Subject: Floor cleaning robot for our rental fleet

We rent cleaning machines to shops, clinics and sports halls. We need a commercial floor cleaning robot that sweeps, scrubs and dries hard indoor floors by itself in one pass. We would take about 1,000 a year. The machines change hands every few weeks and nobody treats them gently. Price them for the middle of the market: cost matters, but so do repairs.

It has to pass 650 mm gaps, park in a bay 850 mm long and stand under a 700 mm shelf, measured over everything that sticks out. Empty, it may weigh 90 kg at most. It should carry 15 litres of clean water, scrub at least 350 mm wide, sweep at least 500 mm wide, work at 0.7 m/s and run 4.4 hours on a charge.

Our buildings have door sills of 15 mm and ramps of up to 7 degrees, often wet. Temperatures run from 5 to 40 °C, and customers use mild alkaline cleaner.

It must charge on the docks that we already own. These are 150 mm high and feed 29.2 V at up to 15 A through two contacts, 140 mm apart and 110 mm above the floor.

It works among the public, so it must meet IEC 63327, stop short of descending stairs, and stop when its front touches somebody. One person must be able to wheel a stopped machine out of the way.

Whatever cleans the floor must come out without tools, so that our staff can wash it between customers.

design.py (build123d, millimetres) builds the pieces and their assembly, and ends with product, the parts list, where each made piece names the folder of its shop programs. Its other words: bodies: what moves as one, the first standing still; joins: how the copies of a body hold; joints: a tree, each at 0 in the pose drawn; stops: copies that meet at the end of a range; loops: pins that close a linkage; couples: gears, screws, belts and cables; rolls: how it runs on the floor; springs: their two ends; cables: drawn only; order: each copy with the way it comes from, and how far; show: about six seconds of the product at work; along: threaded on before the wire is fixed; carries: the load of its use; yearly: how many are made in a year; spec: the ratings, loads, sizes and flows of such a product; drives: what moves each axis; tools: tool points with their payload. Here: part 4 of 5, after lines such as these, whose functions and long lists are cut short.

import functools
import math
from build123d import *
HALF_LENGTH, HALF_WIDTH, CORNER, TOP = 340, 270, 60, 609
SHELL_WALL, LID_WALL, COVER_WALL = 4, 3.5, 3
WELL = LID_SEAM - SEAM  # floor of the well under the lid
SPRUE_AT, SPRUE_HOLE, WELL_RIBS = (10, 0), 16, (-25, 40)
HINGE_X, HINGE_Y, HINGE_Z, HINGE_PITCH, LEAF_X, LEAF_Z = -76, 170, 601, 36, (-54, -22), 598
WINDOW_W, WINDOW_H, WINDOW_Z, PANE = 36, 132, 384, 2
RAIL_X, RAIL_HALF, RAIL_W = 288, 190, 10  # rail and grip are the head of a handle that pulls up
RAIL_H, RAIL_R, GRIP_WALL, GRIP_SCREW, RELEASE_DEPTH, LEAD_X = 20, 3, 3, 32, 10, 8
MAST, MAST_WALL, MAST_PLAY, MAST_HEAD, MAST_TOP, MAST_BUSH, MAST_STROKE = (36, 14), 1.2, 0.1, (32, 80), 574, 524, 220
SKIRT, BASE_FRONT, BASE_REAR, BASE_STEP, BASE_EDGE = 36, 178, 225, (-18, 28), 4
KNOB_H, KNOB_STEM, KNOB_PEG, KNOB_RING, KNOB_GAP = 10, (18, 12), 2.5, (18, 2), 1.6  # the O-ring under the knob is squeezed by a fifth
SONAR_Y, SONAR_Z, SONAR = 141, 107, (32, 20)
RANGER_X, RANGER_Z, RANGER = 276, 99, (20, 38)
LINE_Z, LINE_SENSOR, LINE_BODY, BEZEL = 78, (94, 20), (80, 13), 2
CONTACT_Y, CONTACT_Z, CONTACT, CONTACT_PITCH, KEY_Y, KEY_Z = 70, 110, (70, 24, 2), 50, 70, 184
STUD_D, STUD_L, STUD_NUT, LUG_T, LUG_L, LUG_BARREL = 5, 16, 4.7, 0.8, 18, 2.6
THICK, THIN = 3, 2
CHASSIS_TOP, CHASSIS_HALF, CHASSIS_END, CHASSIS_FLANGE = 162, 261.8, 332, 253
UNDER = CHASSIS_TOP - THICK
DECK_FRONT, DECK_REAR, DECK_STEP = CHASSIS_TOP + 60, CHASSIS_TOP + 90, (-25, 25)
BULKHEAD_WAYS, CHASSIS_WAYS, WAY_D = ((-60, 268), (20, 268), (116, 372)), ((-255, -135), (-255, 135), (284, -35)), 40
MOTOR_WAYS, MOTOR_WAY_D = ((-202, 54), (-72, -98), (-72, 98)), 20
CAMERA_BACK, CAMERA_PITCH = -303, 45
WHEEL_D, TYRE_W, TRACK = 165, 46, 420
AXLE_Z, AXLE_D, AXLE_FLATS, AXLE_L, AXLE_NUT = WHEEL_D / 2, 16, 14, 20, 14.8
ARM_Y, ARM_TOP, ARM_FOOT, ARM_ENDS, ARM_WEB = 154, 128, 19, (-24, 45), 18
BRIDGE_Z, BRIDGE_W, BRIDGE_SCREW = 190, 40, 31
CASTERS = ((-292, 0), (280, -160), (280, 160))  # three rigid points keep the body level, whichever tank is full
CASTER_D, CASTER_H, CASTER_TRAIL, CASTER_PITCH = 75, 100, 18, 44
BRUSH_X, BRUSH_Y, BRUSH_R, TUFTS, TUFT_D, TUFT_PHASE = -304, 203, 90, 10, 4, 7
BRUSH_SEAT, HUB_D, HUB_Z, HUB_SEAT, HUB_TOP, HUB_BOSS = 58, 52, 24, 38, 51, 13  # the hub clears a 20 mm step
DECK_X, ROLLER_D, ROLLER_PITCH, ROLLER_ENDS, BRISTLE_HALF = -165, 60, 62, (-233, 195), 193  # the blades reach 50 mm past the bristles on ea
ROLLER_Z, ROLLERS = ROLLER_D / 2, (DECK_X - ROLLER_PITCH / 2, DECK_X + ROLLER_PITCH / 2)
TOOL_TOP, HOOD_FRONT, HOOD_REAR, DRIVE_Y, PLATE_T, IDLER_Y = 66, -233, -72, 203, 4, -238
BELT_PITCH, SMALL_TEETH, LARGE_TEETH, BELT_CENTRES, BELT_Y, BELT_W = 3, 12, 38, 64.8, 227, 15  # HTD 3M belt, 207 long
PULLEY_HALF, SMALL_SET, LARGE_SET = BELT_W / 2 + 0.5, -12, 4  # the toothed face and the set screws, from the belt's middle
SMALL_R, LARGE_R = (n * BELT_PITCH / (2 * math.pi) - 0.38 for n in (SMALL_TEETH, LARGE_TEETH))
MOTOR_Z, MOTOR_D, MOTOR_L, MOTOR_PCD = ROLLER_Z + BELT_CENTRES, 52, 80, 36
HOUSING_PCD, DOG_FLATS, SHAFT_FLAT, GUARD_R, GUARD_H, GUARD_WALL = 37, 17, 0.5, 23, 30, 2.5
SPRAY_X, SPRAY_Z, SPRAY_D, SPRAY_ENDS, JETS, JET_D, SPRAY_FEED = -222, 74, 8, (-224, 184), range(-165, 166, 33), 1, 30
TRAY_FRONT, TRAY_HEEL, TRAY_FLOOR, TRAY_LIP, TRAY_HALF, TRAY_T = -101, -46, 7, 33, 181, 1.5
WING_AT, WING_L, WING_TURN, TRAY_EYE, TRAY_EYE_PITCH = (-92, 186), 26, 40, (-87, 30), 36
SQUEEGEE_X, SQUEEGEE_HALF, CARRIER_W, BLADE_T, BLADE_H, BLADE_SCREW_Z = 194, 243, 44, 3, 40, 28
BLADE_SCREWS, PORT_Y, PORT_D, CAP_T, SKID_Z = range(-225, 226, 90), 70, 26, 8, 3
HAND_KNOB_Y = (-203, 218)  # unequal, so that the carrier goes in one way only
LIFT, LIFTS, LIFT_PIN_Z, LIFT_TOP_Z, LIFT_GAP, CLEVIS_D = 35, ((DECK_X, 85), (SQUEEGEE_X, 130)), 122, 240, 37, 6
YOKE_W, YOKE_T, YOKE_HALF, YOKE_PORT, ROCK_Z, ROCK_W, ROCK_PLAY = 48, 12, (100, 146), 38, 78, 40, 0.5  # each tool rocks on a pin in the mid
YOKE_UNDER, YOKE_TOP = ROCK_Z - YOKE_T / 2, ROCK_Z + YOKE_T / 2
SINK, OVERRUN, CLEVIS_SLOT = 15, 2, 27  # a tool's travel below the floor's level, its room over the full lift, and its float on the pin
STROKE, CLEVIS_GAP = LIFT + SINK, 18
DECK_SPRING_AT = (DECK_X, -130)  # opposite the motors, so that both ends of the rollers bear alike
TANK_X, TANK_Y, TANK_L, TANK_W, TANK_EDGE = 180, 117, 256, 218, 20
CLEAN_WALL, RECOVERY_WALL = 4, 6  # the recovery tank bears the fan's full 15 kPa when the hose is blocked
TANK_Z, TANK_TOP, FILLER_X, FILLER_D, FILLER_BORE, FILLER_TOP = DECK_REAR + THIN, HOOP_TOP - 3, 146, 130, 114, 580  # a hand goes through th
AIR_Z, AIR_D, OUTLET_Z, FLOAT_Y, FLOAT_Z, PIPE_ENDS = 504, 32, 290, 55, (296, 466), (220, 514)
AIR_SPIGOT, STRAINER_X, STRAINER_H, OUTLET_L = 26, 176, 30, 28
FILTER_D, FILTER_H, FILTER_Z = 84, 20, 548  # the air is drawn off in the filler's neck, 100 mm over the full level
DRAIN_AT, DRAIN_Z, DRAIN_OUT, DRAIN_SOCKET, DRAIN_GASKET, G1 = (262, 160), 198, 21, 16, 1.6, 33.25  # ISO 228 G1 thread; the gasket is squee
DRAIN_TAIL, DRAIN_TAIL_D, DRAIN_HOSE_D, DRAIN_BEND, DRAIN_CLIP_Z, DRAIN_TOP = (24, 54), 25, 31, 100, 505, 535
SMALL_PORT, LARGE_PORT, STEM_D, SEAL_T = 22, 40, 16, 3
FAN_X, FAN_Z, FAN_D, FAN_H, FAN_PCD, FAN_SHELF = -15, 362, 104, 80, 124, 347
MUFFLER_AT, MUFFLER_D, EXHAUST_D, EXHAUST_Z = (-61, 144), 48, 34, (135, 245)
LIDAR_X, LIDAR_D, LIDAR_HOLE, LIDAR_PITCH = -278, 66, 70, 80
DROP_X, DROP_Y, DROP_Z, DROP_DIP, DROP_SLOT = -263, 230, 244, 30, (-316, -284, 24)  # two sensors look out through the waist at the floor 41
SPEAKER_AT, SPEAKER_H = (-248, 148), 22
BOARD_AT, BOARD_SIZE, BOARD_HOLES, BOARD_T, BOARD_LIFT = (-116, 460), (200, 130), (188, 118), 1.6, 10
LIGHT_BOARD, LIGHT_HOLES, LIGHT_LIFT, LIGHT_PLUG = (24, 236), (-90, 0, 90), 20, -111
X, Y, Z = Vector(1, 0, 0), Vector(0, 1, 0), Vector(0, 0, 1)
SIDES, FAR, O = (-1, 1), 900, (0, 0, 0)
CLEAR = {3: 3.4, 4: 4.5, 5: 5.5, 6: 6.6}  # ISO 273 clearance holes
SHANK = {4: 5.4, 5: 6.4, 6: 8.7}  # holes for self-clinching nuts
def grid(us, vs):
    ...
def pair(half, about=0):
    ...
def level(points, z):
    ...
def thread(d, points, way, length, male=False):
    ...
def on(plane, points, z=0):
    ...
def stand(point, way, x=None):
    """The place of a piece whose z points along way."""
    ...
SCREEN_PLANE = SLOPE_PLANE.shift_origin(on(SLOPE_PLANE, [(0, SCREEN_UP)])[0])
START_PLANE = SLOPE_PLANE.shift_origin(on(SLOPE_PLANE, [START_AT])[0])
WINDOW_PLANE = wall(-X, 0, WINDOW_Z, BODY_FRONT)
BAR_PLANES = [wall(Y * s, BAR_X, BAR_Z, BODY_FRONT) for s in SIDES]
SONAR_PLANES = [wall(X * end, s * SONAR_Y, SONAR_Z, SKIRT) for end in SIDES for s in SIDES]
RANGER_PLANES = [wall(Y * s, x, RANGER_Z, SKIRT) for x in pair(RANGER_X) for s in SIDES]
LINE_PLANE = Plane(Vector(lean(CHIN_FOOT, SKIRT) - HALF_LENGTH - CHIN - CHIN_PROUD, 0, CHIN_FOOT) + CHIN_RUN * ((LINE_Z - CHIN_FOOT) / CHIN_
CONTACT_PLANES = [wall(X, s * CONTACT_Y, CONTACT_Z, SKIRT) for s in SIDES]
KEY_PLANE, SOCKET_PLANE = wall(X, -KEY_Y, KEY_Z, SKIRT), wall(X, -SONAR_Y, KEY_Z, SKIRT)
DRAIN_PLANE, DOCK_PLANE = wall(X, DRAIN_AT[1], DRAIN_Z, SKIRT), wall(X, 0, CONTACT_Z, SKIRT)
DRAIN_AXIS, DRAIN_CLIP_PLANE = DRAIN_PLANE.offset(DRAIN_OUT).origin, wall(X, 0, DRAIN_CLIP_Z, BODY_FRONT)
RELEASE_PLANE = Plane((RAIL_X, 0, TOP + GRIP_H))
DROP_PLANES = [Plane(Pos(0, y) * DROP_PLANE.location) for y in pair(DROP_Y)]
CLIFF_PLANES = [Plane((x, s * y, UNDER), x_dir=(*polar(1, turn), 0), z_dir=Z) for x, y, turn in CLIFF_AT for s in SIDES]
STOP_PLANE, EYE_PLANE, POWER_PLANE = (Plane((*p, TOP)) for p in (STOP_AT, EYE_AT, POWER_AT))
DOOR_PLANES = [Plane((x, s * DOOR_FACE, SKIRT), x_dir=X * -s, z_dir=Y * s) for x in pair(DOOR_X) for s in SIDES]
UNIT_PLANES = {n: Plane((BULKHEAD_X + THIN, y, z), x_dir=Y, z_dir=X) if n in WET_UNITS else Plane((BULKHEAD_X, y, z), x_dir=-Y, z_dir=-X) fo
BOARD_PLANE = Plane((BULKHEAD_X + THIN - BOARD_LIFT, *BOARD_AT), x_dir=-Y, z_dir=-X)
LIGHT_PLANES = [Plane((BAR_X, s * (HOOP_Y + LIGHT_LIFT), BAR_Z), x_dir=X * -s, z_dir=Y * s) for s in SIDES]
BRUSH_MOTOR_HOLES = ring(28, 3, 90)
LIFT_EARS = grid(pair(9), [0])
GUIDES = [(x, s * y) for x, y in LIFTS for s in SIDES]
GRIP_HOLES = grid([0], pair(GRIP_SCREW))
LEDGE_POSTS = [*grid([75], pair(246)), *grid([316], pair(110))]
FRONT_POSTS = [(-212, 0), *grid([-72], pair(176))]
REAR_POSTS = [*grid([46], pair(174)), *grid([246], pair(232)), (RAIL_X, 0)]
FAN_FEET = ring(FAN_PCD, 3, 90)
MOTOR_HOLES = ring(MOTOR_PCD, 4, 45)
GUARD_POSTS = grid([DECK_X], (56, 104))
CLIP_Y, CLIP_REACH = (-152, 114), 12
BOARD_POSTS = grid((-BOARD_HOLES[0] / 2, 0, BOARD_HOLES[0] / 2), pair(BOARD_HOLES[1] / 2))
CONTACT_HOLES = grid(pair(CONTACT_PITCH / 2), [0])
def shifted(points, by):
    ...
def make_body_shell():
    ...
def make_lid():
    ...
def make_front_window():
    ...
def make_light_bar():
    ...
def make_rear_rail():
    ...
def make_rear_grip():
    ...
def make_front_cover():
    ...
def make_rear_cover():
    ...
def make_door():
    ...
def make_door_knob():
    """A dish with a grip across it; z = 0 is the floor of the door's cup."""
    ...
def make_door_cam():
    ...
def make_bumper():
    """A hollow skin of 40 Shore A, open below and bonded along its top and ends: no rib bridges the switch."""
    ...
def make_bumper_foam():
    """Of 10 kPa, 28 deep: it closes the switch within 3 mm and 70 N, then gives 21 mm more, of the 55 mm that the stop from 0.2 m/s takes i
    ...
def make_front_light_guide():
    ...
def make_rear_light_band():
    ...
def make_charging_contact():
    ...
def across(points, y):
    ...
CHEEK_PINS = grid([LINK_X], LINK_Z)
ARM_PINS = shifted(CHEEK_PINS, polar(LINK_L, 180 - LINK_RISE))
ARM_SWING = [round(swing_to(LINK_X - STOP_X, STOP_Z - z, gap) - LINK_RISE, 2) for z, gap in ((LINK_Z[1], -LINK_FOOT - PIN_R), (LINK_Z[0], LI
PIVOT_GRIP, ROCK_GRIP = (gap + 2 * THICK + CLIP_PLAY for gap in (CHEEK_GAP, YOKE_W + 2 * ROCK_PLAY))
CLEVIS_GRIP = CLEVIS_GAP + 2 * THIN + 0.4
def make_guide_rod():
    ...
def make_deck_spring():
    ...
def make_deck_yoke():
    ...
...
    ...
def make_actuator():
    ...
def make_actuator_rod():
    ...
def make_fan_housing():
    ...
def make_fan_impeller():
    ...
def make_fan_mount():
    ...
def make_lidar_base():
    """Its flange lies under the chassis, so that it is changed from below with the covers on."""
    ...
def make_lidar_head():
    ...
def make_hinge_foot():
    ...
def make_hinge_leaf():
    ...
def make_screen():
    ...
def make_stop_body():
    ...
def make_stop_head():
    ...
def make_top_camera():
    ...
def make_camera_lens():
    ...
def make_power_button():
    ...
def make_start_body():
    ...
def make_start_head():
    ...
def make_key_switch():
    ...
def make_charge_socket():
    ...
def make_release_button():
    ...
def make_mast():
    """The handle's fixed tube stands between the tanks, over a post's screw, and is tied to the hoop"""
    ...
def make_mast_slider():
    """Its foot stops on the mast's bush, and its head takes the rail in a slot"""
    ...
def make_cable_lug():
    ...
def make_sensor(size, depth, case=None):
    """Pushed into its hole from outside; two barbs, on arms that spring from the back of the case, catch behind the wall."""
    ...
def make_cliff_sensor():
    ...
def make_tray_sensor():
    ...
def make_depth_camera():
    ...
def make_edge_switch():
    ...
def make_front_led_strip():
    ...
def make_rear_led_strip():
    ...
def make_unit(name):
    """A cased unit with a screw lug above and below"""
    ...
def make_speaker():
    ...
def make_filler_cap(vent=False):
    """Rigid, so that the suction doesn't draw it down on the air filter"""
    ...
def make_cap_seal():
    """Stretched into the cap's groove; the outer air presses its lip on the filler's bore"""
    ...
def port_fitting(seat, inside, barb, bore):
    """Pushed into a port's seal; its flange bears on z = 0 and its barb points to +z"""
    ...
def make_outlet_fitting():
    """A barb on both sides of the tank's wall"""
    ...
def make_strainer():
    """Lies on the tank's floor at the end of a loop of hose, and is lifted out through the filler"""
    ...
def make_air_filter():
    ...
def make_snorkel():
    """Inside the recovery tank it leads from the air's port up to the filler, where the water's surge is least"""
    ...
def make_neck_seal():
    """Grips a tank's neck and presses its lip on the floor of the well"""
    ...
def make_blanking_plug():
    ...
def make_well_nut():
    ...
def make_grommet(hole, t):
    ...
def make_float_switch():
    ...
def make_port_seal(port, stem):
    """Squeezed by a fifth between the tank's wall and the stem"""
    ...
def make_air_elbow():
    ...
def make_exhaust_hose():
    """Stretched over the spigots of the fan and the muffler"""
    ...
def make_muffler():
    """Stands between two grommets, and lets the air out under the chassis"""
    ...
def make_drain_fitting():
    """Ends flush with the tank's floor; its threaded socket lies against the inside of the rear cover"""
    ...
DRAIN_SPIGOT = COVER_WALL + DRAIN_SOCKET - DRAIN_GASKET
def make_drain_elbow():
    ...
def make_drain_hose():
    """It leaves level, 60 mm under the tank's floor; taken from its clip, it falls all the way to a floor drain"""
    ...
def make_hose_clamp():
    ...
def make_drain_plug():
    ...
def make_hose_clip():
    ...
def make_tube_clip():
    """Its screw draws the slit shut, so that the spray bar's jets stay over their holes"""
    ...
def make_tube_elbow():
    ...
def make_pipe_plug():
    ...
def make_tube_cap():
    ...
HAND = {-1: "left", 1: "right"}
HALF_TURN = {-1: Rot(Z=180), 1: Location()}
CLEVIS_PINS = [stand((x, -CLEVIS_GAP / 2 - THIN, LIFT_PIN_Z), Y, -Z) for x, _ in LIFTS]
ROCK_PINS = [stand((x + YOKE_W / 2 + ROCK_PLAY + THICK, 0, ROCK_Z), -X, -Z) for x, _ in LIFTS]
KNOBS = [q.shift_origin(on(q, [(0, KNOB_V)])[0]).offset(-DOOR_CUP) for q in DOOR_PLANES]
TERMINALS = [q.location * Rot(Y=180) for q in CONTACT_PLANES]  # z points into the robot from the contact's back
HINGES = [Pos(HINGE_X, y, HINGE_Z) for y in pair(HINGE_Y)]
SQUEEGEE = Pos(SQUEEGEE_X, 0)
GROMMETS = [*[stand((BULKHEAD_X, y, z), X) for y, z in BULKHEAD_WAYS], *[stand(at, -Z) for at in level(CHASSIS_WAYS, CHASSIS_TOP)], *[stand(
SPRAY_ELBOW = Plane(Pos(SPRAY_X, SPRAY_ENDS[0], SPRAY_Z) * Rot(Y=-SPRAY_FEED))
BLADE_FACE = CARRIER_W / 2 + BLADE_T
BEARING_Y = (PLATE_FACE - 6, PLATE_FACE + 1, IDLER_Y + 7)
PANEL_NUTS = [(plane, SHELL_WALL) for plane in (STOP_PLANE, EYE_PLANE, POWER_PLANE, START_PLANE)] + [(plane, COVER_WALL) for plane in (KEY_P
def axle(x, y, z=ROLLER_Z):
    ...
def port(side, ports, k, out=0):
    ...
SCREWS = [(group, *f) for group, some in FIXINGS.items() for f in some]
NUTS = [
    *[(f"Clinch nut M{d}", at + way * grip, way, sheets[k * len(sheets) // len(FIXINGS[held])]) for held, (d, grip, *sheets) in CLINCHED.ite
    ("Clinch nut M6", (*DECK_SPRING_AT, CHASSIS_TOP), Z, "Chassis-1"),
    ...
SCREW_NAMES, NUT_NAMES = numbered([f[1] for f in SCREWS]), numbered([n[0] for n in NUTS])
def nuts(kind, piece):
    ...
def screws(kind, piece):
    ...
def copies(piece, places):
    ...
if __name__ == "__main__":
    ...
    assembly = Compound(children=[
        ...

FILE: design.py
        Pos(*DECK_SPRING_AT, TOOL_TOP) * make_deck_spring(),  # Deck spring-1
        *copies(make_guide_rod(), [Pos(*at, YOKE_TOP) for at in GUIDES]),  # Guide rod
        Pos(DECK_X, 0) * make_deck_yoke(),  # Deck yoke-1
        SQUEEGEE * make_squeegee_yoke(),  # Squeegee yoke-1
        *copies(make_rock_bracket(), [Pos(x, 0) for x, _ in LIFTS]),  # Rock bracket
        *copies(make_clevis_pin(ROCK_GRIP), ROCK_PINS),  # Rock pin
        *copies(make_lift_cheek(), [Pos(x, 0, CHASSIS_TOP) * HALF_TURN[s] for x, _ in LIFTS for s in SIDES]),  # Lift cheek
        *copies(make_lift_clevis(), [Pos(x, 0, YOKE_TOP) * HALF_TURN[s] for x, _ in LIFTS for s in SIDES]),  # Lift clevis
        *copies(make_actuator(), [Pos(x, 0, LIFT_TOP_Z) for x, _ in LIFTS]),  # Lift actuator
        *copies(make_actuator_rod(), [Pos(x, 0, LIFT_TOP_Z) for x, _ in LIFTS]),  # Lift actuator rod
        *copies(make_clevis_pin(CLEVIS_GRIP), CLEVIS_PINS),  # Clevis pin
        *copies(make_e_clip(5, 11, 0.7), [p * Pos(Z=grip) for pins, grip in ((CLEVIS_PINS, CLEVIS_GRIP), (ROCK_PINS, ROCK_GRIP)) for p in pins]),  # Clevis clip
        make_hood(),  # Hood-1
        *copies(make_hood_wing(), [Pos(WING_AT[0], s * WING_AT[1]) * Rot(Z=-s * WING_TURN) for s in SIDES]),  # Hood wing
        Pos(*TRAY_EYE, TOOL_TOP) * make_tray_sensor(),  # Tray sensor-1
        make_drive_plate(),  # Drive plate-1
        make_idler_plate(),  # Idler plate-1
        *copies(make_bearing_housing(), [axle(x, PLATE_FACE) for x in ROLLERS]),  # Bearing housing
        *copies(sleeve(12.5, 8, 0, 7), [axle(x, y) for x in ROLLERS for y in BEARING_Y]),  # Bearing inner ring
        *copies(sleeve(22, 13, 0, 7), [axle(x, y) for x in ROLLERS for y in BEARING_Y]),  # Bearing outer ring
        *copies(sleeve(22.5, 12, -3.3, -0.3), [axle(x, BEARING_Y[0]) for x in ROLLERS]),  # Shaft seal
        *copies(make_drive_dog(), [axle(x, BEARING_Y[0]) for x in ROLLERS]),  # Drive dog
        *copies(make_idler_stub(), [axle(x, IDLER_Y) for x in ROLLERS]),  # Idler stub
        *copies(make_roller(), [axle(x, 0) for x in ROLLERS]),  # Roller
        *copies(make_roller_motor(), [axle(x, DRIVE_Y, MOTOR_Z) for x in ROLLERS]),  # Roller motor
        *copies(make_roller_rotor(), [axle(x, DRIVE_Y, MOTOR_Z) for x in ROLLERS]),  # Roller motor rotor
        *copies(make_small_pulley(), [stand((x, BELT_Y, MOTOR_Z), Y, Z) for x in ROLLERS]),  # Small pulley
        *copies(make_large_pulley(), [stand((x, BELT_Y, ROLLER_Z), Y, -Z) for x in ROLLERS]),  # Large pulley
        *copies(make_belt(), [Pos(x, BELT_Y, ROLLER_Z) for x in ROLLERS]),  # Belt
        *copies(make_spacer(4, 7, GUARD_H), [axle(x, PLATE_FACE, z) for x, z in GUARD_POSTS]),  # Guard spacer
        make_belt_guard(),  # Belt guard-1
        *copies(make_side_flap(), [Pos(DECK_X, y) for y in (IDLER_Y - THICK - FLAP_T, GUARD_FACE)]),  # Side flap
        Pos(SPRAY_X, 0, SPRAY_Z) * make_spray_bar(),  # Spray bar-1
        *copies(make_tube_clip(), [Pos(SPRAY_X, y, TOOL_TOP) for y in CLIP_Y]),  # Tube clip
        SPRAY_ELBOW.location * make_tube_elbow(),  # Tube elbow-1
        axle(SPRAY_X, SPRAY_ENDS[1], SPRAY_Z) * make_tube_cap(),  # Tube cap-1
        make_debris_tray(),  # Debris tray-1
        *copies(make_tray_end(), [Pos(0, y) for y in (-TRAY_HALF, TRAY_HALF - TRAY_T)]),  # Tray end
        SQUEEGEE * make_squeegee_holder(),  # Squeegee holder-1
        Pos(SQUEEGEE_X, PORT_Y, TOOL_TOP) * make_hose_spigot(),  # Hose spigot-1
        Pos(SQUEEGEE_X, PORT_Y, TOOL_TOP - THIN) * make_port_gasket(),  # Port gasket-1
        *copies(sleeve(16, CLEAR[6], CARRIER_TOP, TOOL_TOP - THIN), [Pos(SQUEEGEE_X, y) for y in HAND_KNOB_Y]),  # Knob spacer
        SQUEEGEE * make_squeegee_carrier(),  # Squeegee carrier-1
        Pos(SQUEEGEE_X, PORT_Y, CARRIER_FOOT) * make_port_tube(),  # Port tube-1
        SQUEEGEE * Pos(-BLADE_FACE, 0) * make_front_blade(),  # Front blade-1
        SQUEEGEE * Pos(CARRIER_W / 2, 0) * make_rear_blade(),  # Rear blade-1
        *copies(make_blade_strip(), [SQUEEGEE * Pos(x, 0) for x in (-BLADE_FACE - STRIP_T, BLADE_FACE)]),  # Blade strip
        *copies(make_squeegee_cap(), [SQUEEGEE * Pos(0, y) for y in (-SQUEEGEE_HALF - CAP_T, SQUEEGEE_HALF)]),  # Squeegee cap
        *copies(make_cliff_sensor(), CLIFF_PLANES),  # Cliff sensor
        Pos(LIDAR_X, 0, CHASSIS_TOP) * make_lidar_base(),  # Lidar base-1
        Pos(LIDAR_X, 0, CHASSIS_TOP) * make_lidar_head(),  # Lidar head-1
        *copies(make_post(DECK_FRONT - CHASSIS_TOP), [Pos(*at, CHASSIS_TOP) for at in (*FRONT_POSTS, *LEDGE_POSTS)]),  # Short post
        *copies(make_post(DECK_REAR - CHASSIS_TOP), [Pos(*at, CHASSIS_TOP) for at in REAR_POSTS]),  # Long post
        make_front_cover(),  # Front cover-1
        make_rear_cover(),  # Rear cover-1
        *copies(sleeve(12, 6.4, 0, 1.6), [Pos(*at, BASE_REAR) for at in LEDGE_POSTS]),  # Ledge washer
        make_bumper(),  # Bumper-1
        make_bumper_foam(),  # Bumper foam-1
        make_edge_switch(),  # Bumper switch-1
        *copies(make_door(), DOOR_PLANES),  # Door
        *copies(make_door_knob(), KNOBS),  # Door knob
        *copies(make_o_ring(*KNOB_RING), [q.offset(KNOB_GAP / 2) for q in KNOBS]),  # Knob ring
        *copies(make_door_cam(), [q.offset(-COVER_WALL) for q in KNOBS]),  # Door cam
        *copies(make_sensor(SONAR, 16), SONAR_PLANES),  # Ultrasonic sensor
        DOCK_PLANE.location * make_sensor(SONAR, 16),  # Dock receiver-1
        *copies(make_sensor(RANGER, 16), RANGER_PLANES),  # Range sensor
        LINE_PLANE.location * make_sensor(LINE_SENSOR, 12, LINE_BODY),  # Line sensor-1
        make_front_light_guide(),  # Front light guide-1
        make_front_led_strip(),  # Front LED strip-1
        make_rear_light_band(),  # Rear light band-1
        make_rear_led_strip(),  # Rear LED strip-1
        *copies(make_charging_contact(), CONTACT_PLANES),  # Charging contact
        *copies(make_nut(4, 7, 3.2), [stand(v, -q.z_dir) for q in CONTACT_PLANES for v in on(q, CONTACT_HOLES, -COVER_WALL)]),  # Contact nut
        *copies(make_stud(), [p * Pos(Z=-CONTACT[2]) for p in TERMINALS]),  # Terminal stud
        *copies(make_nut(STUD_D, 8, STUD_NUT), [p * Pos(Z=z) for z in (0, STUD_NUT + LUG_T + 0.6) for p in TERMINALS]),  # Terminal nut
        *copies(make_cable_lug(), [p * Pos(Z=STUD_NUT) for p in TERMINALS]),  # Cable lug
        *copies(sleeve(10, 5.3, 0, 0.5), [p * Pos(Z=STUD_NUT + LUG_T) for p in TERMINALS]),  # Terminal washer

        KEY_PLANE.location * make_key_switch(),  # Key switch-1
        SOCKET_PLANE.location * make_charge_socket(),  # Charge socket-1
        make_upper_deck(),  # Upper deck-1
        *copies(make_drop_bracket(), [Pos(0, y) for y in pair(DROP_Y)]),  # Drop bracket
        *copies(make_cliff_sensor(), DROP_PLANES),  # Drop sensor
        make_bulkhead(),  # Bulkhead-1
        *copies(make_grommet(WAY_D, THICK), GROMMETS),  # Grommet
        UNIT_PLANES["Computer"].location * make_unit("Computer"),  # Computer-1
        UNIT_PLANES["Wheel drive"].location * make_unit("Wheel drive"),  # Wheel drive-1
        UNIT_PLANES["Roller drive"].location * make_unit("Roller drive"),  # Roller drive-1
        UNIT_PLANES["Contactor"].location * make_unit("Contactor"),  # Contactor-1
        UNIT_PLANES["Main fuse"].location * make_unit("Main fuse"),  # Main fuse-1
        UNIT_PLANES["Converter"].location * make_unit("Converter"),  # Converter-1
        Pos(*SPEAKER_AT, DECK_FRONT + THIN) * make_speaker(),  # Speaker-1
        UNIT_PLANES["Pump"].location * make_unit("Pump"),  # Pump-1
        UNIT_PLANES["Water valve"].location * make_unit("Water valve"),  # Water valve-1
        BOARD_PLANE.location * make_controller_board(),  # Controller board-1
        *copies(sleeve(4.2, 3, 0, BOARD_LIFT), [stand(v, -X) for v in on(BOARD_PLANE, BOARD_POSTS, -BOARD_LIFT)]),  # Board standoff
        make_fan_bracket(),  # Fan bracket-1
        *copies(make_fan_mount(), [Pos(*at, FAN_SHELF) for at in shifted(FAN_FEET, (FAN_X, TANK_Y))]),  # Fan mount
        Pos(FAN_X, TANK_Y, FAN_Z) * make_fan_housing(),  # Fan housing-1
        Pos(FAN_X, TANK_Y, FAN_Z) * make_fan_impeller(),  # Fan impeller-1
        make_exhaust_hose(),  # Exhaust hose-1
        Pos(*MUFFLER_AT) * make_muffler(),  # Muffler-1
        make_camera_bracket(),  # Camera bracket-1
        Pos(CAMERA_BACK, 0, WINDOW_Z) * make_depth_camera(),  # Depth camera-1
        Pos(0, -TANK_Y) * make_clean_tank(),  # Clean tank-1
        Pos(0, TANK_Y) * make_recovery_tank(),  # Recovery tank-1
        Pos(FILLER_X, -TANK_Y, FILLER_TOP) * make_filler_cap(vent=True),  # Vented cap-1
        Pos(FILLER_X, TANK_Y, FILLER_TOP) * make_filler_cap(),  # Filler cap-1
        *copies(make_cap_seal(), [Pos(FILLER_X, y, FILLER_TOP) for y in pair(TANK_Y)]),  # Cap seal
        *copies(make_port_seal(SMALL_PORT, STEM_D), [port(-1, CLEAN_PORTS, 1), port(-1, CLEAN_PORTS, 2), port(1, RECOVERY_PORTS, 2)]),  # Small port seal
        *copies(make_port_seal(LARGE_PORT, AIR_D), [port(1, RECOVERY_PORTS, k) for k in (1, 3, 4)]),  # Large port seal
        port(-1, CLEAN_PORTS, 1, SEAL_T) * make_outlet_fitting(),  # Outlet fitting-1
        Pos(STRAINER_X, -TANK_Y, TANK_Z + CLEAN_WALL) * make_strainer(),  # Strainer-1
        *copies(make_float_switch(), [port(-1, CLEAN_PORTS, 2, SEAL_T), port(1, RECOVERY_PORTS, 2, SEAL_T)]),  # Float switch
        port(1, RECOVERY_PORTS, 1, SEAL_T) * port_fitting(AIR_D, AIR_SPIGOT, AIR_D, 28),  # Air fitting-1
        Pos(FILLER_X, TANK_Y, AIR_Z) * make_snorkel(),  # Snorkel-1
        Pos(FILLER_X, TANK_Y, FILTER_Z) * make_air_filter(),  # Air filter-1
        Pos(FAN_X, TANK_Y, AIR_Z) * make_air_elbow(),  # Air elbow-1
        Pos(SQUEEGEE_X, PORT_Y, PIPE_ENDS[0]) * make_standpipe(),  # Standpipe-1
        Pos(SQUEEGEE_X, PORT_Y, PIPE_ENDS[1]) * make_pipe_plug(),  # Pipe plug-1
        Pos(SQUEEGEE_X, PORT_Y, TANK_Z - SEAL_T) * sleeve(AIR_D + 10, AIR_D + 0.1, -8, 0),  # Pipe collar-1
        make_drain_fitting(),  # Drain fitting-1
        DRAIN_PLANE.offset(-COVER_WALL - DRAIN_SOCKET).location * sleeve(33, 26, 0, 2),  # Drain gasket-1
        DRAIN_PLANE.location * make_drain_elbow(),  # Drain elbow-1
        make_drain_hose(),  # Drain hose-1
        stand(DRAIN_AXIS - Y * (DRAIN_TAIL[0] + 7), Y, Z) * make_hose_clamp(),  # Hose clamp-1
        Pos(DRAIN_AXIS.X, 0, DRAIN_TOP) * make_drain_plug(),  # Drain plug-1
        DRAIN_CLIP_PLANE.location * make_hose_clip(),  # Hose clip-1
        stand(DRAIN_CLIP_PLANE.offset(-SHELL_WALL).origin, -DRAIN_CLIP_PLANE.z_dir) * make_nut(4, 7, 3.2),  # Clip nut-1
        *copies(make_well_nut(), [port(s, WELL_NUTS[s], k) for s in SIDES for k in (0, 1)]),  # Well nut
        make_tank_hoop(),  # Tank hoop-1
        *copies(sleeve(4.2, 3, 0, LIGHT_LIFT), [stand(v, q.z_dir) for q in LIGHT_PLANES for v in on(q, grid([0], LIGHT_HOLES), -LIGHT_LIFT)]),  # Light standoff
        *copies(make_light_board(), LIGHT_PLANES),  # Light board
        make_body_shell(),  # Body shell-1
        *copies(make_neck_seal(), [Pos(FILLER_X, y, WELL) for y in pair(TANK_Y)]),  # Neck seal
        Pos(*SPRUE_AT, WELL) * make_blanking_plug(),  # Blanking plug-1
        SCREEN_PLANE.location * make_screen(),  # Screen-1
        WINDOW_PLANE.location * make_front_window(),  # Front window-1
        *copies(make_light_bar(), BAR_PLANES),  # Light bar
        STOP_PLANE.location * make_stop_body(),  # Stop button body-1
        STOP_PLANE.location * make_stop_head(),  # Stop button head-1
        EYE_PLANE.location * make_top_camera(),  # Top camera-1
        EYE_PLANE.location * make_camera_lens(),  # Top camera lens-1
        POWER_PLANE.location * make_power_button(),  # Power button-1
        START_PLANE.location * make_start_body(),  # Start button body-1
        START_PLANE.location * make_start_head(),  # Start button head-1
        *copies(make_nut(22, 26, 5), [q.offset(-t - 5) for q, t in PANEL_NUTS]),  # Panel nut
        Pos(RAIL_X, 0) * make_mast(),  # Mast-1
        Pos(RAIL_X, 0) * make_mast_slider(),  # Mast slider-1
        Pos(RAIL_X, 0, TOP) * make_rear_rail(),  # Rear rail-1
        Pos(RAIL_X, 0, TOP) * make_rear_grip(),  # Rear grip-1
        RELEASE_PLANE.location * make_release_button(),  # Release button-1
        make_lid(),  # Lid-1
        *copies(make_hinge_foot(), HINGES),  # Hinge foot
        *copies(make_hinge_leaf(), HINGES),  # Hinge leaf
        *screws("Screw M3x8", make_screw(3, 8)),  # Screw M3x8
        *screws("Screw M4x8", make_screw(4, 8)),  # Screw M4x8
        *screws("Screw M4x10", make_screw(4, 10)),  # Screw M4x10
        *screws("Screw M4x12", make_screw(4, 12)),  # Screw M4x12
        *screws("Screw M4x16", make_screw(4, 16)),  # Screw M4x16
        *screws("Screw M5x8", make_screw(5, 8)),  # Screw M5x8
        *screws("Screw M5x10", make_screw(5, 10)),  # Screw M5x10
        *screws("Screw M5x12", make_screw(5, 12)),  # Screw M5x12
        *screws("Screw M5x35", make_screw(5, 35)),  # Screw M5x35
        *screws("Screw M6x12", make_screw(6, 12)),  # Screw M6x12
        *screws("Screw M6x20", make_screw(6, 20)),  # Screw M6x20
        *screws("Set screw M3x4", make_set_screw(3, 4)),  # Set screw M3x4
        *screws("Set screw M4x6", make_set_screw(4, 6)),  # Set screw M4x6
        *screws("Tapping screw 3.5x9.5", make_tapping_screw(9.5)),  # Tapping screw 3.5x9.5
        *screws("Thumb screw", make_thumb_screw(4, 8, 16, 9)),  # Thumb screw
        *screws("Hand knob", make_thumb_screw(6, 14, 32, 20)),  # Hand knob
        *nuts("Clinch nut M4", make_clinch_nut(4)),  # Clinch nut M4
        *nuts("Clinch nut M5", make_clinch_nut(5)),  # Clinch nut M5
        *nuts("Clinch nut M6", make_clinch_nut(6)),  # Clinch nut M6
    ])


# ---------------------------------------------------------------- the product
def made(material, finish, *names):
    return {n: {"folder": n.lower().replace(" ", "_"), "material": material, "finish": finish} for n in names}


def unit(what, material, finish, grams, threads=()):
    return {"bought": what, "material": material, "finish": finish, "grams": grams, **({"threads": threads} if threads else {})}


def each(name, *numbers):
    return [f"{name}-{n}" for n in numbers]


def upto(name, count):
    return each(name, *range(1, count + 1))


def joined(how, these, those):
    return [[a, b, how] for a, b in zip(these, those if isinstance(those, list) else [those] * len(these))]


def put(names, way, travel):
    return {"put": names if isinstance(names, list) else [names], "from": [round(v, 5) for v in Vector(way).normalized()], "travel": travel}


def group(name, first, *steps):
    return {"group": name, "steps": [{"put": first if isinstance(first, list) else [first]}, *steps]}


def drive(*groups, travel=22):
    """One step for each of these groups and each way in which its screws go in."""
    steps = {}
    for name, (held, _, _, way, _) in zip(SCREW_NAMES, SCREWS):
        if held in groups:
            steps.setdefault((groups.index(held), *(round(-v, 5) for v in way)), []).append(name)
    return [put(names, key[1:], travel) for key, names in sorted(steps.items())]


def clinch(sheet):
    """One step for each side of this sheet that has nuts."""
    steps = {}
    for name, (_, _, way, host) in zip(NUT_NAMES, NUTS):
        if host == sheet:
            steps.setdefault(tuple(round(v) for v in way), []).append(name)
    return [put(names, way, 8) for way, names in steps.items()]


def nutted(name, sheet, *steps):
    return group(name, sheet, *clinch(sheet), *steps)


WHITE, GREY, BLACK, BLUE = "#f2f2f4 plastic", "#8b8d92 plastic", "#141416 plastic", "#4a5cf0 plastic"
STEEL, PAINT = "stainless steel", "#202124 paint"
HUB_MOTOR = "brushless hub motor 165 mm 24 V 150 W with 1024-line encoder, 10 Nm spring-applied brake, two sealed bearings, lip seal and wet-grip tyre"
CASTER = "stainless swivel plate caster 75 mm with threshold shoe, polyurethane wheel, ball races, 60 kg"
HANDLE = f"telescopic handle mast, {MAST_STROKE} mm stroke, with friction brake and a detent at each end"
GEAR_MOTOR = "DC gear motor 37 mm 24 V 15 W, 30:1, 150 rpm, sealed shaft with an 8 mm hexagon"
ACTUATOR = f"self-locking linear actuator 24 V 20 W, 300 N, {STROKE} mm stroke, two limit switches"
ROLLER_MOTOR = "brushless motor 52 mm 24 V 75 W 3000 rpm with Hall sensors"
FAN = "brushless suction motor 24 V 200 W 15 kPa with impeller and driver"
LIDAR = "360 degree lidar 5 V 2 W with brushless spin motor"
HINGE = "friction torque hinge 2.5 Nm"  # the pair holds three times the lid's 1.6 Nm
STOP_BUTTON = "emergency stop button 22 mm, three NC contacts, 24 V 6 A"
START_BUTTON = "lit start button 22 mm 24 V"
TOP_CAMERA = "upward USB camera 5 V 1 W in a 22 mm panel housing"
PANEL_THREAD = thread(22, [O], -Z, 14, True)

PIECES = {
    **made("PC-ABS", WHITE, "Body shell", "Lid"),
    **made("PC-ABS", GREY, "Front cover", "Rear cover", "Door"),
    **made("acetal (POM)", "#7c7e84 plastic", "Door knob"),
    **made("rubber EPDM", "#aeb0b4 plastic", "Bumper"),
    **made("PA6", "#66686c plastic", "Rear grip"),
    **made("aluminium 6063-T6", "#8f9194 paint", "Rear rail"),
    **made("acrylic", BLACK, "Front window"),
    **made("acrylic", "#6f9bf5 plastic", "Light bar"),
    **made("acrylic", BLUE, "Front light guide", "Rear light band"),
    **made("copper", "nickel", "Charging contact"),
    **made("mild steel S235", PAINT, "Chassis", "Battery wall", "Battery floor", "Upper deck"),
    **made("structural steel S355", "zinc steel", "Caster bracket", "Left wheel arm", "Right wheel arm", "Wheel link", "Arm cheek"),
    **made("mild steel S235", "zinc steel", "Battery strap", "Spring bridge", "Brush bracket", "Lift cheek", "Lift clevis", "Bulkhead", "Tank hoop", "Fan bracket", "Camera bracket", "Drop bracket"),
    **made("stainless steel 303", STEEL, "Pivot pin", "Guide rod", "Drive dog", "Idler stub"),
    **made("stainless steel 304", STEEL, "Hood", "Drive plate", "Idler plate", "Spray bar", "Squeegee holder", "Hose spigot", "Blade strip", "Tool spring"),
    **made("stainless steel 304", STEEL, "Deck spring", "Rock bracket", "Debris tray", "Tray end", "Hood wing", "Door cam"),
    **made("spring steel", "zinc steel", "Left wheel spring"),
    **made("spring steel", "#b02a22 paint", "Right wheel spring"),  # red, so that the two are not mixed up
    **made("acetal (POM)", BLACK, "Squeegee cap"),
    **made("acetal (POM)", "white plastic", "Guide bush"),
    **made("aluminium 6061-T6", "aluminium", "Bearing housing", "Deck yoke", "Squeegee yoke"),
    **made("aluminium 6063-T6", "aluminium", "Squeegee carrier", "Port tube"),
    **made("ABS", BLACK, "Belt guard", "Brush hub"),
    **made("rubber NR", "black rubber", "Front blade", "Rear blade", "Side flap"),
    **made("foam", "black rubber", "Port gasket", "Battery pad", "Bumper foam"),
    **made("HDPE", "#dfe8ee plastic", "Clean tank"),
    **made("HDPE", "#6c7076 plastic", "Recovery tank"),
    **made("PVC", "grey plastic", "Standpipe"),
    **made("FR4", "green", "Controller board", "Light board"),
    "Battery": unit("LiFePO4 battery 25.6 V 50 Ah with protection board, thermistor, CAN gauge, 80 A fuse, two charge ports, each behind its own blocking diode and 20 A fuse, and a separate NiMH brake release pack 24 V 0.7 Ah with charger and 2 A fuse, which the key doesn't switch", "ABS", "#23385c plastic", 12250),
    "Battery plug": unit("floating blind-mate battery connector, 2 x 80 A, 4 x 20 A, 1 x 5 A and signal pins", "PA6", "#b02a22 plastic", 90),
    "Hub motor stator": unit(HUB_MOTOR, "steel", "steel", 1900, thread(AXLE_D, [(0, 0, AXLE_SEAT - AXLE_L)], Z, AXLE_L - 1, True)),
    "Hub motor rotor": unit(HUB_MOTOR, "aluminium", PAINT, 1100),
    "Tyre": unit(HUB_MOTOR, "rubber", "black rubber", 400),
    "Caster plate": unit(CASTER, "stainless steel 304", STEEL, 160),
    "Caster fork": unit(CASTER, "stainless steel 304", STEEL, 220),
    "Caster wheel": unit(CASTER, "PA6", "#3a3c40 plastic", 110),
    "Pivot bush": unit("flanged polymer bush 10 x 12 x 5", "acetal (POM)", "#d8c98a plastic", 1),
    "Clevis pin": unit("grooved clevis pin 6 x 26", "stainless steel 303", STEEL, 7),
    "Rock pin": unit("grooved clevis pin 6 x 59", "stainless steel 303", STEEL, 15),
    "Buffer": unit("rubber buffer 26 x 17 with M6 stud", "rubber", "black rubber", 15, thread(6, [O], -Z, 8, True)),
    "Brush motor": unit(GEAR_MOTOR, "steel", "steel", 300, thread(3, level(BRUSH_MOTOR_HOLES, 0), Z, 7)),
    "Brush motor shaft": unit(GEAR_MOTOR, "steel", "steel", 30, thread(4, [(0, 0, HUB_SEAT - BRUSH_SEAT)], Z, 10)),
    "Hub washer": unit("large washer 4.3 x 12 x 1", "stainless steel 304", STEEL, 1),
    "Tuft": unit("nylon bristle tuft 4 x 79", "PA6", BLACK, 1),
    "Lift actuator": unit(ACTUATOR, "aluminium", "#45484d paint", 480, [t for s in SIDES for t in thread(5, across(LIFT_EARS, s * LIFT_GAP / 2), Y * -s, 10)]),
    "Lift actuator rod": unit(ACTUATOR, "stainless steel 304", STEEL, 90),
    "Bearing inner ring": {"bought": "BEARING 608"},
    "Bearing outer ring": {"bought": "BEARING 608"},
    "Shaft seal": unit("shaft lip seal 12 x 22 x 3 NBR", "rubber NBR", "black rubber", 2),
    "Roller": unit("roller brush 60 x 428, nylon bristles over 386 on a PP core, 17 mm hexagon socket", "PP", "#1c1d20 plastic", 420),
    "Roller motor": unit(ROLLER_MOTOR, "aluminium", PAINT, 520, thread(4, level(MOTOR_HOLES, 0), -Z, 9)),
    "Roller motor rotor": unit(ROLLER_MOTOR, "steel", "steel", 180),
    "Small pulley": unit(f"timing pulley HTD 3M-{BELT_W}, 12 teeth, bore 5", "aluminium", "aluminium", 6, thread(3, [(2.5, 0, SMALL_SET)], X, 4)),
    "Large pulley": unit(f"timing pulley HTD 3M-{BELT_W}, 38 teeth, bore 8", "aluminium", "aluminium", 40, thread(4, [(4, 0, LARGE_SET)], X, LARGE_R - 4)),
    "Belt": unit(f"timing belt HTD 207-3M-{BELT_W}", "rubber", "black rubber", 8),
    "Guard spacer": unit("hexagon spacer M4 x 30", "stainless steel 303", STEEL, 9, spacer_threads(4, GUARD_H)),
    "Short post": unit("hexagon spacer M6 x 60, tapped at both ends", "steel", "zinc steel", 36, post_threads(DECK_FRONT - CHASSIS_TOP)),
    "Long post": unit("hexagon spacer M6 x 90, tapped at both ends", "steel", "zinc steel", 56, post_threads(DECK_REAR - CHASSIS_TOP)),
    "Knob spacer": unit("spacer ring 6.6 x 16 x 4", "stainless steel 304", STEEL, 5),
    "Pipe plug": unit("solvent-weld plug for 32 x 2 pipe", "PVC", "grey plastic", 5),
    "Pipe collar": unit("solvent-weld stop ring for 32 pipe", "PVC", "grey plastic", 6),
    "Tube clip": unit("nylon P-clip for 8 mm tube", "PA6", BLACK, 3),
    "Tube elbow": unit("push-on elbow for 8 mm tube", "rubber EPDM", "black rubber", 6),
    "Tube cap": unit("push-on end cap for 8 mm tube", "rubber EPDM", "black rubber", 2),
    "Cliff sensor": unit("infrared cliff sensor 5 V", "ABS", BLACK, 12),
    "Drop sensor": unit("time-of-flight sensor 5 V, 3 degree beam, 100 Hz", "ABS", BLACK, 12),
    "Tray sensor": unit("sealed infrared level sensor 5 V", "ABS", BLACK, 8),
    "Lidar base": unit(LIDAR, "ABS", BLACK, 130),
    "Lidar head": unit(LIDAR, "PC", BLACK, 60),
    "Bumper switch": unit("tape switch 580 mm 24 V with 8k2 end resistor, closing at 0.1 N/mm", "PVC", "yellow plastic", 35),
    "Ultrasonic sensor": unit("snap-in ultrasonic sensor 5 V", "PA6", "#26272a plastic", 10),
    "Dock receiver": unit("snap-in infrared receiver 5 V for the dock's beacon", "PA6", BLACK, 10),
    "Range sensor": unit("snap-in time-of-flight sensor 5 V", "PA6", BLACK, 10),
    "Line sensor": unit("snap-in line laser sensor 5 V", "PA6", "#3c3e44 plastic", 25),
    "Front LED strip": unit("blue side-emitting LED strip 24 V 4 W", "PVC", BLUE, 25),
    "Rear LED strip": unit("blue LED strip 24 V 5 W", "PVC", BLUE, 30),
    "Key switch": unit("key switch 22 mm 24 V 5 A", "zinc", "chrome", 60, PANEL_THREAD),
    "Release button": unit("snap-in hold-to-run push bar 24 V 3 A with coiled leads", "PA6", "#8f9194 plastic", 15),
    "Mast": unit(HANDLE, "aluminium", "aluminium", 140),
    "Mast slider": unit(HANDLE, "aluminium", "aluminium", 200, thread(5, level(GRIP_HOLES, TOP - RAIL_H), -Z, TOP - RAIL_H - MAST_TOP - 1)),
    "Cable lug": unit("ring terminal M5 for 2.5 mm2", "copper", "tin", 2),
    "Charge socket": unit("charging socket 22 mm, 2 poles, 30 V 20 A", "PA6", BLACK, 25, PANEL_THREAD),
    "Computer": unit("navigation computer 12 V 25 W with Wi-Fi and 4G", "aluminium", "#2a2c30 paint", 1000),
    "Wheel drive": unit("dual servo drive 24 V 2 x 15 A, 30 A peak, two brake outputs on a supply of their own, a release input that feeds the brakes through diodes, CAN", "aluminium", PAINT, 430),
    "Roller drive": unit("dual brushless motor drive 24 V 2 x 8 A, CAN", "aluminium", "#2d4f8e paint", 260),
    "Contactor": unit("two-pole DC contactor 24 V 60 A with mirror contact, coil suppressor and outputs fused at 40, 20 and 15 A", "PA6", BLACK, 170),
    "Main fuse": unit("fuse block with 60 A main fuse, branch fuses and return bar", "PA6", "#b02a22 plastic", 70),
    "Converter": unit("DC converter 24 V to 12 V 6 A with enable input", "aluminium", "aluminium", 110),
    "Speaker": unit("loudspeaker 8 ohm 3 W", "ABS", BLACK, 45),
    "Pump": unit("self-priming diaphragm pump 24 V 12 W 0.5 l/min", "PP", "#3a3c40 plastic", 380),
    "Water valve": unit("solenoid valve 24 V 5 W, normally closed", "acetal (POM)", "white plastic", 100),
    "Fan mount": unit("rubber mount 15 x 15, M4 stud and M4 hole", "rubber", "black rubber", 7, [*thread(4, [O], -Z, 6, True), *thread(4, [(0, 0, FAN_Z - FAN_SHELF)], -Z, 8)]),
    "Fan housing": unit(FAN, "PA6-GF30", "#2a2c30 plastic", 780),
    "Fan impeller": unit(FAN, "aluminium", "aluminium", 90),
    "Muffler": unit("in-line silencer 48 x 55, foam lined, 34 mm spigots", "PP", "#55575b plastic", 45),
    "Exhaust hose": unit("formed hose 34 mm with an offset", "rubber EPDM", "black rubber", 65),
    "Depth camera": unit("stereo depth camera USB 5 V 2 W", "aluminium", "aluminium", 75, thread(3, [(0, 0, z) for z in pair(CAMERA_PITCH / 2)], -X, 7)),
    "Filler cap": unit(f"push-in tank cap {FILLER_BORE}", "PP", "#3a3c40 plastic", 70),
    "Vented cap": unit(f"push-in tank cap {FILLER_BORE} with 2 mm vent", "PP", "#2f62c8 plastic", 70),
    "Cap seal": unit(f"lip seal for a tank cap {FILLER_BORE}", "rubber EPDM", "black rubber", 9),
    "Well nut": unit("blind well nut M6 for a 13 mm hole", "rubber EPDM", "black rubber", 5, thread(6, [(0, 0, -9)], -Z, 9)),
    "Neck seal": unit(f"pipe collar seal {FILLER_D}", "rubber EPDM", "black rubber", 30),
    "Blanking plug": unit(f"blanking plug {SPRUE_HOLE}", "rubber EPDM", "black rubber", 2),
    "Grommet": unit(f"cable grommet {WAY_D} for sheet to 3 mm", "rubber EPDM", "black rubber", 4),
    "Slot grommet": unit("oblong cable grommet 34 x 76 for sheet to 3 mm", "rubber EPDM", "black rubber", 6),
    "Outlet fitting": unit("push-in tank connector 16, two 8 mm barbs", "PP", "white plastic", 6),
    "Strainer": unit("weighted foot strainer 36, stainless mesh, 8 mm barb", "stainless steel 304", STEEL, 40),
    "Float switch": unit("push-in float switch 16, 24 V", "PP", "white plastic", 15),
    "Air fitting": unit("push-in tank connector 32", "PP", "white plastic", 10),
    "Air filter": unit(f"push-in air filter {FILTER_D} x {FILTER_H}, open at the top, with float valve", "PP", "#e8e2c8 plastic", 45),
    "Snorkel": unit("hose elbow 32 mm, 90 degrees, legs 85 and 44", "rubber EPDM", "black rubber", 70),
    "Air elbow": unit("hose elbow 32 mm, 90 degrees", "rubber EPDM", "black rubber", 55),
    "Small port seal": unit("tank port seal 16 x 22", "rubber EPDM", "black rubber", 3),
    "Large port seal": unit("tank port seal 32 x 40", "rubber EPDM", "black rubber", 10),
    "Small grommet": unit(f"cable grommet {MOTOR_WAY_D} x 3", "rubber EPDM", "black rubber", 2),
    "Drain fitting": unit("push-in tank outlet 32 with a swept bend and a G1 socket", "PP", "#3a3c40 plastic", 35, thread(G1, [DRAIN_PLANE.offset(-COVER_WALL).origin], -DRAIN_PLANE.z_dir, DRAIN_SOCKET)),
    "Drain gasket": unit("flat gasket 33 x 26 x 2", "rubber EPDM", "black rubber", 1),
    "Drain elbow": unit("swivel elbow G1 with a barbed 25 mm hose tail", "PP", "#3a3c40 plastic", 30, thread(G1, [O], -Z, DRAIN_SPIGOT, True)),
    "Drain hose": unit("flexible drain hose 25 x 430", "rubber EPDM", "#3a3c40 plastic", 140),
    "Hose clamp": unit("worm-drive hose clamp 25 to 40, 9 wide", "stainless steel 304", STEEL, 18),
    "Drain plug": unit("drain hose plug 25", "PP", "#3a3c40 plastic", 11),
    "Hose clip": unit("nylon hose clip 31", "PA6", BLACK, 6),
    "Screen": unit("touch display 11.6 inch 12 V 8 W with cover glass", "glass", "#050506 plastic", 620),
    "Stop button body": unit(STOP_BUTTON, "PA6", "#e4e4e6 plastic", 40, PANEL_THREAD),
    "Stop button head": unit(STOP_BUTTON, "PA6", "#d22a2a plastic", 10),
    "Top camera": unit(TOP_CAMERA, "ABS", "#77787b plastic", 35, PANEL_THREAD),
    "Top camera lens": unit(TOP_CAMERA, "PC", "#050506 plastic", 3),
    "Power button": unit("power button 22 mm 24 V", "PC", "#e6e6e8 plastic", 30, PANEL_THREAD),
    "Start button body": unit(START_BUTTON, "PA6", "#35403c plastic", 35, PANEL_THREAD),
    "Start button head": unit(START_BUTTON, "PC", "#3f7a62 plastic", 8),
    "Panel nut": unit("panel nut M22 x 1", "PA6", BLACK, 1, thread(22, [O], Z, 5)),
    "Hinge foot": unit(HINGE, "stainless steel 304", STEEL, 60),
    "Hinge leaf": unit(HINGE, "stainless steel 304", STEEL, 35),
    "Thumb screw": unit("knurled thumb screw M4 x 8 with nylon patch", "stainless steel 303", STEEL, 9, thread(4, [O], -Z, 8, True)),
    "Hand knob": unit("star knob M6 x 14 with nylon patch", "PA6", "#b5651d plastic", 18, thread(6, [O], -Z, 14, True)),
    **{f"Screw {size}": {"bought": f"ISO7380 {size}", "finish": STEEL} for size in ("M3x8", "M4x8", "M4x10", "M4x12", "M4x16", "M5x8", "M5x10", "M5x12", "M5x35", "M6x12", "M6x20")},
    **{f"Set screw {size}": {"bought": f"ISO4026 {size}", "finish": STEEL} for size in ("M3x4", "M4x6")},
    **{f"Clinch nut M{d}": {"bought": f"CLINCH M{d}"} for d in SHANK},
    "Tapping screw 3.5x9.5": {"bought": "TAPPING 3.5x9.5"},
    "Axle nut": {"bought": "ISO4032 M16x1.5"},
    "Knob ring": {"bought": "ORING 18x2"},
    "Contact nut": {"bought": "ISO4032 M4"},
    "Clip nut": {"bought": "ISO4032 M4"},
    "Terminal stud": {"bought": f"STUD M{STUD_D}x{STUD_L}"},
    "Terminal nut": {"bought": f"ISO4032 M{STUD_D}"},
    "Terminal washer": {"bought": f"DIN137 M{STUD_D}"},
    "Ledge washer": {"bought": "ISO7089 M6"},
    "Pivot clip": {"bought": "DIN6799 8"},
    "Clevis clip": {"bought": "DIN6799 5"},
    "Skirt standoff": {"bought": "STANDOFF M4x8"},
    "Board standoff": {"bought": f"STANDOFF M3x{BOARD_LIFT}"},
    "Light standoff": {"bought": f"STANDOFF M3x{LIGHT_LIFT}"},
}

BODIES = {
    "frame": ["Chassis-1"],
    "deck": [
        "Hood-1", "Drive plate-1", "Idler plate-1", "Belt guard-1", "Spray bar-1", "Tube elbow-1", "Tube cap-1", "Debris tray-1", "Tray sensor-1", "Buffer-5",
        *[c for name in ("Tray end", "Hood wing", "Bearing housing", "Shaft seal", "Idler stub", "Roller motor", "Belt", "Guard spacer", "Side flap", "Tube clip") for c in upto(name, 2)],
        *each("Bearing outer ring", 1, 2, 4, 5), *each("Bearing inner ring", 3, 6),
    ],
    "squeegee": [
        "Squeegee holder-1", "Hose spigot-1", "Port gasket-1", "Squeegee carrier-1", "Port tube-1", "Front blade-1", "Rear blade-1", *upto("Knob spacer", 2),
        *upto("Blade strip", 2), *upto("Squeegee cap", 2),
    ],
    "impeller": ["Fan impeller-1"],
    "lidar head": ["Lidar head-1"],
    "lid": ["Lid-1", *upto("Hinge leaf", 2)],
    "handle": ["Mast slider-1", "Rear rail-1", "Rear grip-1", "Release button-1"],
}
JOINTS = [
    {"name": "fan", "type": "hinge", "on": "frame", "moves": "impeller", "at": [FAN_X, TANK_Y, FAN_Z + 40], "axis": Z},
    {"name": "lidar", "type": "hinge", "on": "frame", "moves": "lidar head", "at": [LIDAR_X, 0, CHASSIS_TOP + 20], "axis": Z},
    {"name": "lid", "type": "hinge", "on": "frame", "moves": "lid", "at": [HINGE_X, 0, HINGE_Z], "axis": -Y, "range": [0, 90], "holds_by": ["Hinge foot-1", "Hinge leaf-1"]},
    {"name": "handle", "type": "slide", "on": "frame", "moves": "handle", "at": [RAIL_X, 0, MAST_TOP], "axis": Z, "range": [0, MAST_STROKE], "holds_by": ["Mast-1", "Mast slider-1"]},
]
DRIVES = [
    {"joint": "fan", "by": ["Fan housing-1", "Fan impeller-1"], "rated": 0.09, "peak": 0.15, "speed": 108000},
    {"joint": "lidar", "by": ["Lidar base-1", "Lidar head-1"], "rated": 0.005, "peak": 0.01, "speed": 3600},
]
SPRINGS = [
    {"copy": "Deck spring-1", "from": ["frame", [*DECK_SPRING_AT, UNDER]], "to": ["deck", [*DECK_SPRING_AT, TOOL_TOP]]},
    *[{"copy": f"Tool spring-{n}", "from": ["frame", [*at, UNDER]], "to": ["squeegee yoke", [*at, YOKE_TOP]]} for n, at in enumerate(GUIDES[2:], 1)],
]
STOPS = [{"joint": "handle", "at": 0, "between": ["Rear grip-1", "Body shell-1"]}, {"joint": "handle", "at": MAST_STROKE, "between": ["Mast slider-1", "Mast-1"]}]
COUPLES, LOOPS, ROLLING = [], [], []
JOINS = [
    ["Drive plate-1", "Hood-1", "weld"],  # TIG
    ["Hose spigot-1", "Squeegee holder-1", "weld"],  # TIG
    *joined("weld", upto("Knob spacer", 2), "Squeegee holder-1"),  # TIG
    *joined("weld", upto("Rock bracket", 2), ["Hood-1", "Squeegee holder-1"]),  # TIG
    *joined("weld", upto("Tray end", 2), "Debris tray-1"),  # TIG
    *joined("weld", upto("Hood wing", 2), "Hood-1"),  # TIG
    ["Port tube-1", "Squeegee carrier-1", "glue"],
    ["Port gasket-1", "Squeegee holder-1", "glue"],
    ["Battery pad-1", "Battery strap-1", "glue"],
    *joined("glue", ["Pipe plug-1", "Pipe collar-1"], "Standpipe-1"),
    *joined("press", NUT_NAMES, [sheet for *_, sheet in NUTS]),
    *joined("glue", upto("Side flap", 2), ["Idler plate-1", "Belt guard-1"]),
    *joined("clamp", upto("Tube clip", 2), "Spray bar-1"),

    *joined("press", ["Tube elbow-1", "Tube cap-1"], "Spray bar-1"),
    *joined("press", upto("Terminal stud", 2), upto("Charging contact", 2)),
    *joined("press", upto("Skirt standoff", 2), "Chassis-1"),
    *joined("press", upto("Board standoff", len(BOARD_POSTS)), "Bulkhead-1"),
    *joined("press", upto("Light standoff", 2 * len(LIGHT_HOLES)), "Tank hoop-1"),
    *joined("snap", [*upto("Ultrasonic sensor", 2), *upto("Range sensor", 2)], "Front cover-1"),
    *joined("snap", ["Line sensor-1", "Release button-1"], ["Bumper-1", "Rear grip-1"]),
    *joined("snap", [*each("Ultrasonic sensor", 3, 4), *each("Range sensor", 3, 4), "Dock receiver-1"], "Rear cover-1"),
    *joined("glue", ["Bumper-1", "Bumper foam-1", "Front light guide-1", "Front LED strip-1"], "Front cover-1"),
    ["Bumper switch-1", "Bumper foam-1", "glue"],
    ["Top camera lens-1", "Top camera-1", "glue"],
    ["Rear light band-1", "Rear cover-1", "glue"],
    ["Rear LED strip-1", "Rear light band-1", "glue"],
    *joined("glue", ["Screen-1", "Front window-1", *upto("Light bar", 2)], "Body shell-1"),
    *joined("press", ["Cap seal-1", "Neck seal-1", *each("Small port seal", 1, 2), *each("Well nut", 1, 2)], "Clean tank-1"),
    *joined("press", ["Cap seal-2", "Neck seal-2", "Small port seal-3", *upto("Large port seal", 3), *each("Well nut", 3, 4)], "Recovery tank-1"),
    *joined("press", upto("Cap seal", 2), ["Vented cap-1", "Filler cap-1"]),
    *joined("press", ["Outlet fitting-1", *upto("Float switch", 2)], upto("Small port seal", 3)),
    ["Strainer-1", "Clean tank-1", "rests"],
    *joined("press", ["Air fitting-1", "Standpipe-1", "Drain fitting-1"], upto("Large port seal", 3)),
    *joined("press", ["Air filter-1", "Air fitting-1"], "Snorkel-1"),
    *joined("press", ["Drain elbow-1", "Drain plug-1"], "Drain hose-1"),
    *joined("clamp", ["Hose clamp-1", "Hose clip-1"], "Drain hose-1"),
    ["Blanking plug-1", "Body shell-1", "press"],
    *joined("press", upto("Grommet", len(BULKHEAD_WAYS)), "Bulkhead-1"),
    *joined("press", [*upto("Small grommet", 3), *each("Grommet", 4, 5, 6, 7), *upto("Slot grommet", 2)], "Chassis-1"),
    *joined("press", ["Grommet-8", *each("Slot grommet", 3, 4, 5, 6)], "Upper deck-1"),
    *joined("press", ["Air fitting-1", "Fan housing-1"], "Air elbow-1"),
    *joined("press", ["Fan housing-1", "Muffler-1"], "Exhaust hose-1"),
]

# Each tool rocks under its yoke, and the yoke hangs on the actuator's pin. At work the rod is run out to its end, and weight and springs press the tool on the floor;
# the slot lets it sink at the foot of a ramp and rise over the crest.
BODIES["deck"].append("Deck spring-1")
ROD_SCREWS = [name for name, (held, *_) in zip(SCREW_NAMES, SCREWS) if held == "deck rods"]
for n, (tool, (x, _), rock, sheet, rests) in enumerate(zip(("deck", "squeegee"), LIFTS, ROCK, ("Hood-1", "Squeegee holder-1"), (ROD_SCREWS, 2 * ["Squeegee yoke-1"])), 1):
    BODIES[f"{tool} rod"] = [f"Lift actuator rod-{n}", f"Clevis pin-{n}", f"Clevis clip-{n}"]
    BODIES[f"{tool} yoke"] = [f"{tool.title()} yoke-1", *each("Lift clevis", 2 * n - 1, 2 * n), *each("Guide rod", 2 * n - 1, 2 * n)]
    BODIES[tool] += [f"Rock bracket-{n}", f"Rock pin-{n}", f"Clevis clip-{n + 2}"]
    JOINTS += [
        {"name": f"{tool} lift", "type": "slide", "on": "frame", "moves": f"{tool} rod", "at": [x, 0, LIFT_PIN_Z], "axis": Z, "range": [-SINK, LIFT]},
        {"name": f"{tool} float", "type": "slide", "on": f"{tool} rod", "moves": f"{tool} yoke", "at": [x, 0, LIFT_PIN_Z], "axis": Z, "range": [0, CLEVIS_SLOT]},
        {"name": f"{tool} rock", "type": "hinge", "on": f"{tool} yoke", "moves": tool, "at": [x, 0, ROCK_Z], "axis": X, "range": [-rock, rock], "holds_by": "load", "after": {f"{tool} lift": 20}},
    ]
    DRIVES.append({"joint": f"{tool} lift", "by": [f"Lift actuator-{n}", f"Lift actuator rod-{n}"], "rated": 300, "peak": 400, "speed": 10, "brake": True})
    STOPS += [{"joint": f"{tool} float", "at": at, "between": [f"Lift clevis-{2 * n}", f"Clevis pin-{n}"]} for at in (0, CLEVIS_SLOT)]
    STOPS += [{"joint": f"{tool} rock", "at": s * rock, "between": [sheet, rest]} for s, rest in zip(SIDES, rests)]
BODIES["squeegee yoke"] += upto("Tool spring", 2)


def link_bushes(k):
    return each("Pivot bush", *range(4 * k - 3, 4 * k + 1))


def wheel_pins(kind, n, *which):
    """Of a wheel's five pins, 1 and 2 lie in its arm, 3 and 4 in the cheeks, and 5 is the stop."""
    return each(kind, *[5 * (n - 1) + k for k in which])


for n, s in enumerate(SIDES, 1):
    hand, arm, y = HAND[s], f"{HAND[s].title()} wheel arm-1", s * ARM_Y
    tufts, links = each("Tuft", *range(TUFTS * (n - 1) + 1, TUFTS * n + 1)), {"lower": 2 * n - 1, "upper": 2 * n}
    BODIES[f"{hand} arm"] = [arm, *wheel_pins("Pivot pin", n, 1, 2), *wheel_pins("Pivot clip", n, 1, 2), f"Buffer-{n}", f"Hub motor stator-{n}", f"Axle nut-{n}"]
    BODIES[f"{hand} wheel"] = [f"Hub motor rotor-{n}", f"Tyre-{n}"]
    BODIES[f"{hand} brush"] = [f"Brush motor shaft-{n}", f"Brush hub-{n}", f"Hub washer-{n}", *tufts]
    for which, k in links.items():
        BODIES[f"{hand} {which} link"] = [f"Wheel link-{k}", *link_bushes(k)]
        JOINS += joined("press", link_bushes(k), f"Wheel link-{k}")
    JOINS += joined("glue", tufts, f"Brush hub-{n}")  # the tufts are set in epoxy
    (lower_root, upper_root), (lower_end, upper_end) = across(CHEEK_PINS, y), across(ARM_PINS, y)
    JOINTS += [
        {"name": f"{hand} arm", "type": "hinge", "on": "frame", "moves": f"{hand} upper link", "at": upper_root, "axis": Y, "range": ARM_SWING},
        {"name": f"{hand} arm pin", "type": "hinge", "on": f"{hand} upper link", "moves": f"{hand} arm", "at": upper_end, "axis": Y},
        {"name": f"{hand} lower link", "type": "hinge", "on": "frame", "moves": f"{hand} lower link", "at": lower_root, "axis": Y},
        {"name": f"{hand} wheel", "type": "hinge", "on": f"{hand} arm", "moves": f"{hand} wheel", "at": [0, s * TRACK / 2, AXLE_Z], "axis": -Y},
        {"name": f"{hand} brush", "type": "hinge", "on": "frame", "moves": f"{hand} brush", "at": [BRUSH_X, s * BRUSH_Y, BRUSH_SEAT], "axis": Z * s},
    ]
    LOOPS.append({"between": [f"{hand} lower link", f"{hand} arm"], "at": lower_end, "axis": Y})
    DRIVES += [
        {"joint": f"{hand} wheel", "by": [f"Hub motor stator-{n}", f"Hub motor rotor-{n}"], "rated": 5.5, "peak": 16, "speed": 1200, "brake": True},
        {"joint": f"{hand} brush", "by": [f"Brush motor-{n}", f"Brush motor shaft-{n}"], "rated": 0.7, "peak": 2, "speed": 900},
    ]
    STOPS += [{"joint": f"{hand} arm", "at": a, "between": [f"Wheel link-{links[which]}", *wheel_pins("Pivot pin", n, 5)]} for a, which in zip(ARM_SWING, ("upper", "lower"))]
    SPRINGS.append({"copy": f"{hand.title()} wheel spring-1", "from": ["frame", [0, y, BRIDGE_Z]], "to": [f"{hand} arm", [0, y, ARM_TOP]]})
    ROLLING.append([f"{hand} wheel", f"Tyre-{n}"])

for n, (where, (x, y)) in enumerate(zip(("front", "rear left", "rear right"), CASTERS), 1):
    BODIES[f"{where} fork"], BODIES[f"{where} caster wheel"] = [f"Caster fork-{n}"], [f"Caster wheel-{n}"]
    JOINTS += [
        {"name": f"{where} swivel", "type": "hinge", "on": "frame", "moves": f"{where} fork", "at": [x, y, 87], "axis": Z},
        {"name": f"{where} caster wheel", "type": "hinge", "on": f"{where} fork", "moves": f"{where} caster wheel", "at": [x + CASTER_TRAIL, y, CASTER_D / 2], "axis": -Y},
    ]
    ROLLING.append([f"{where} caster wheel", f"Caster wheel-{n}"])
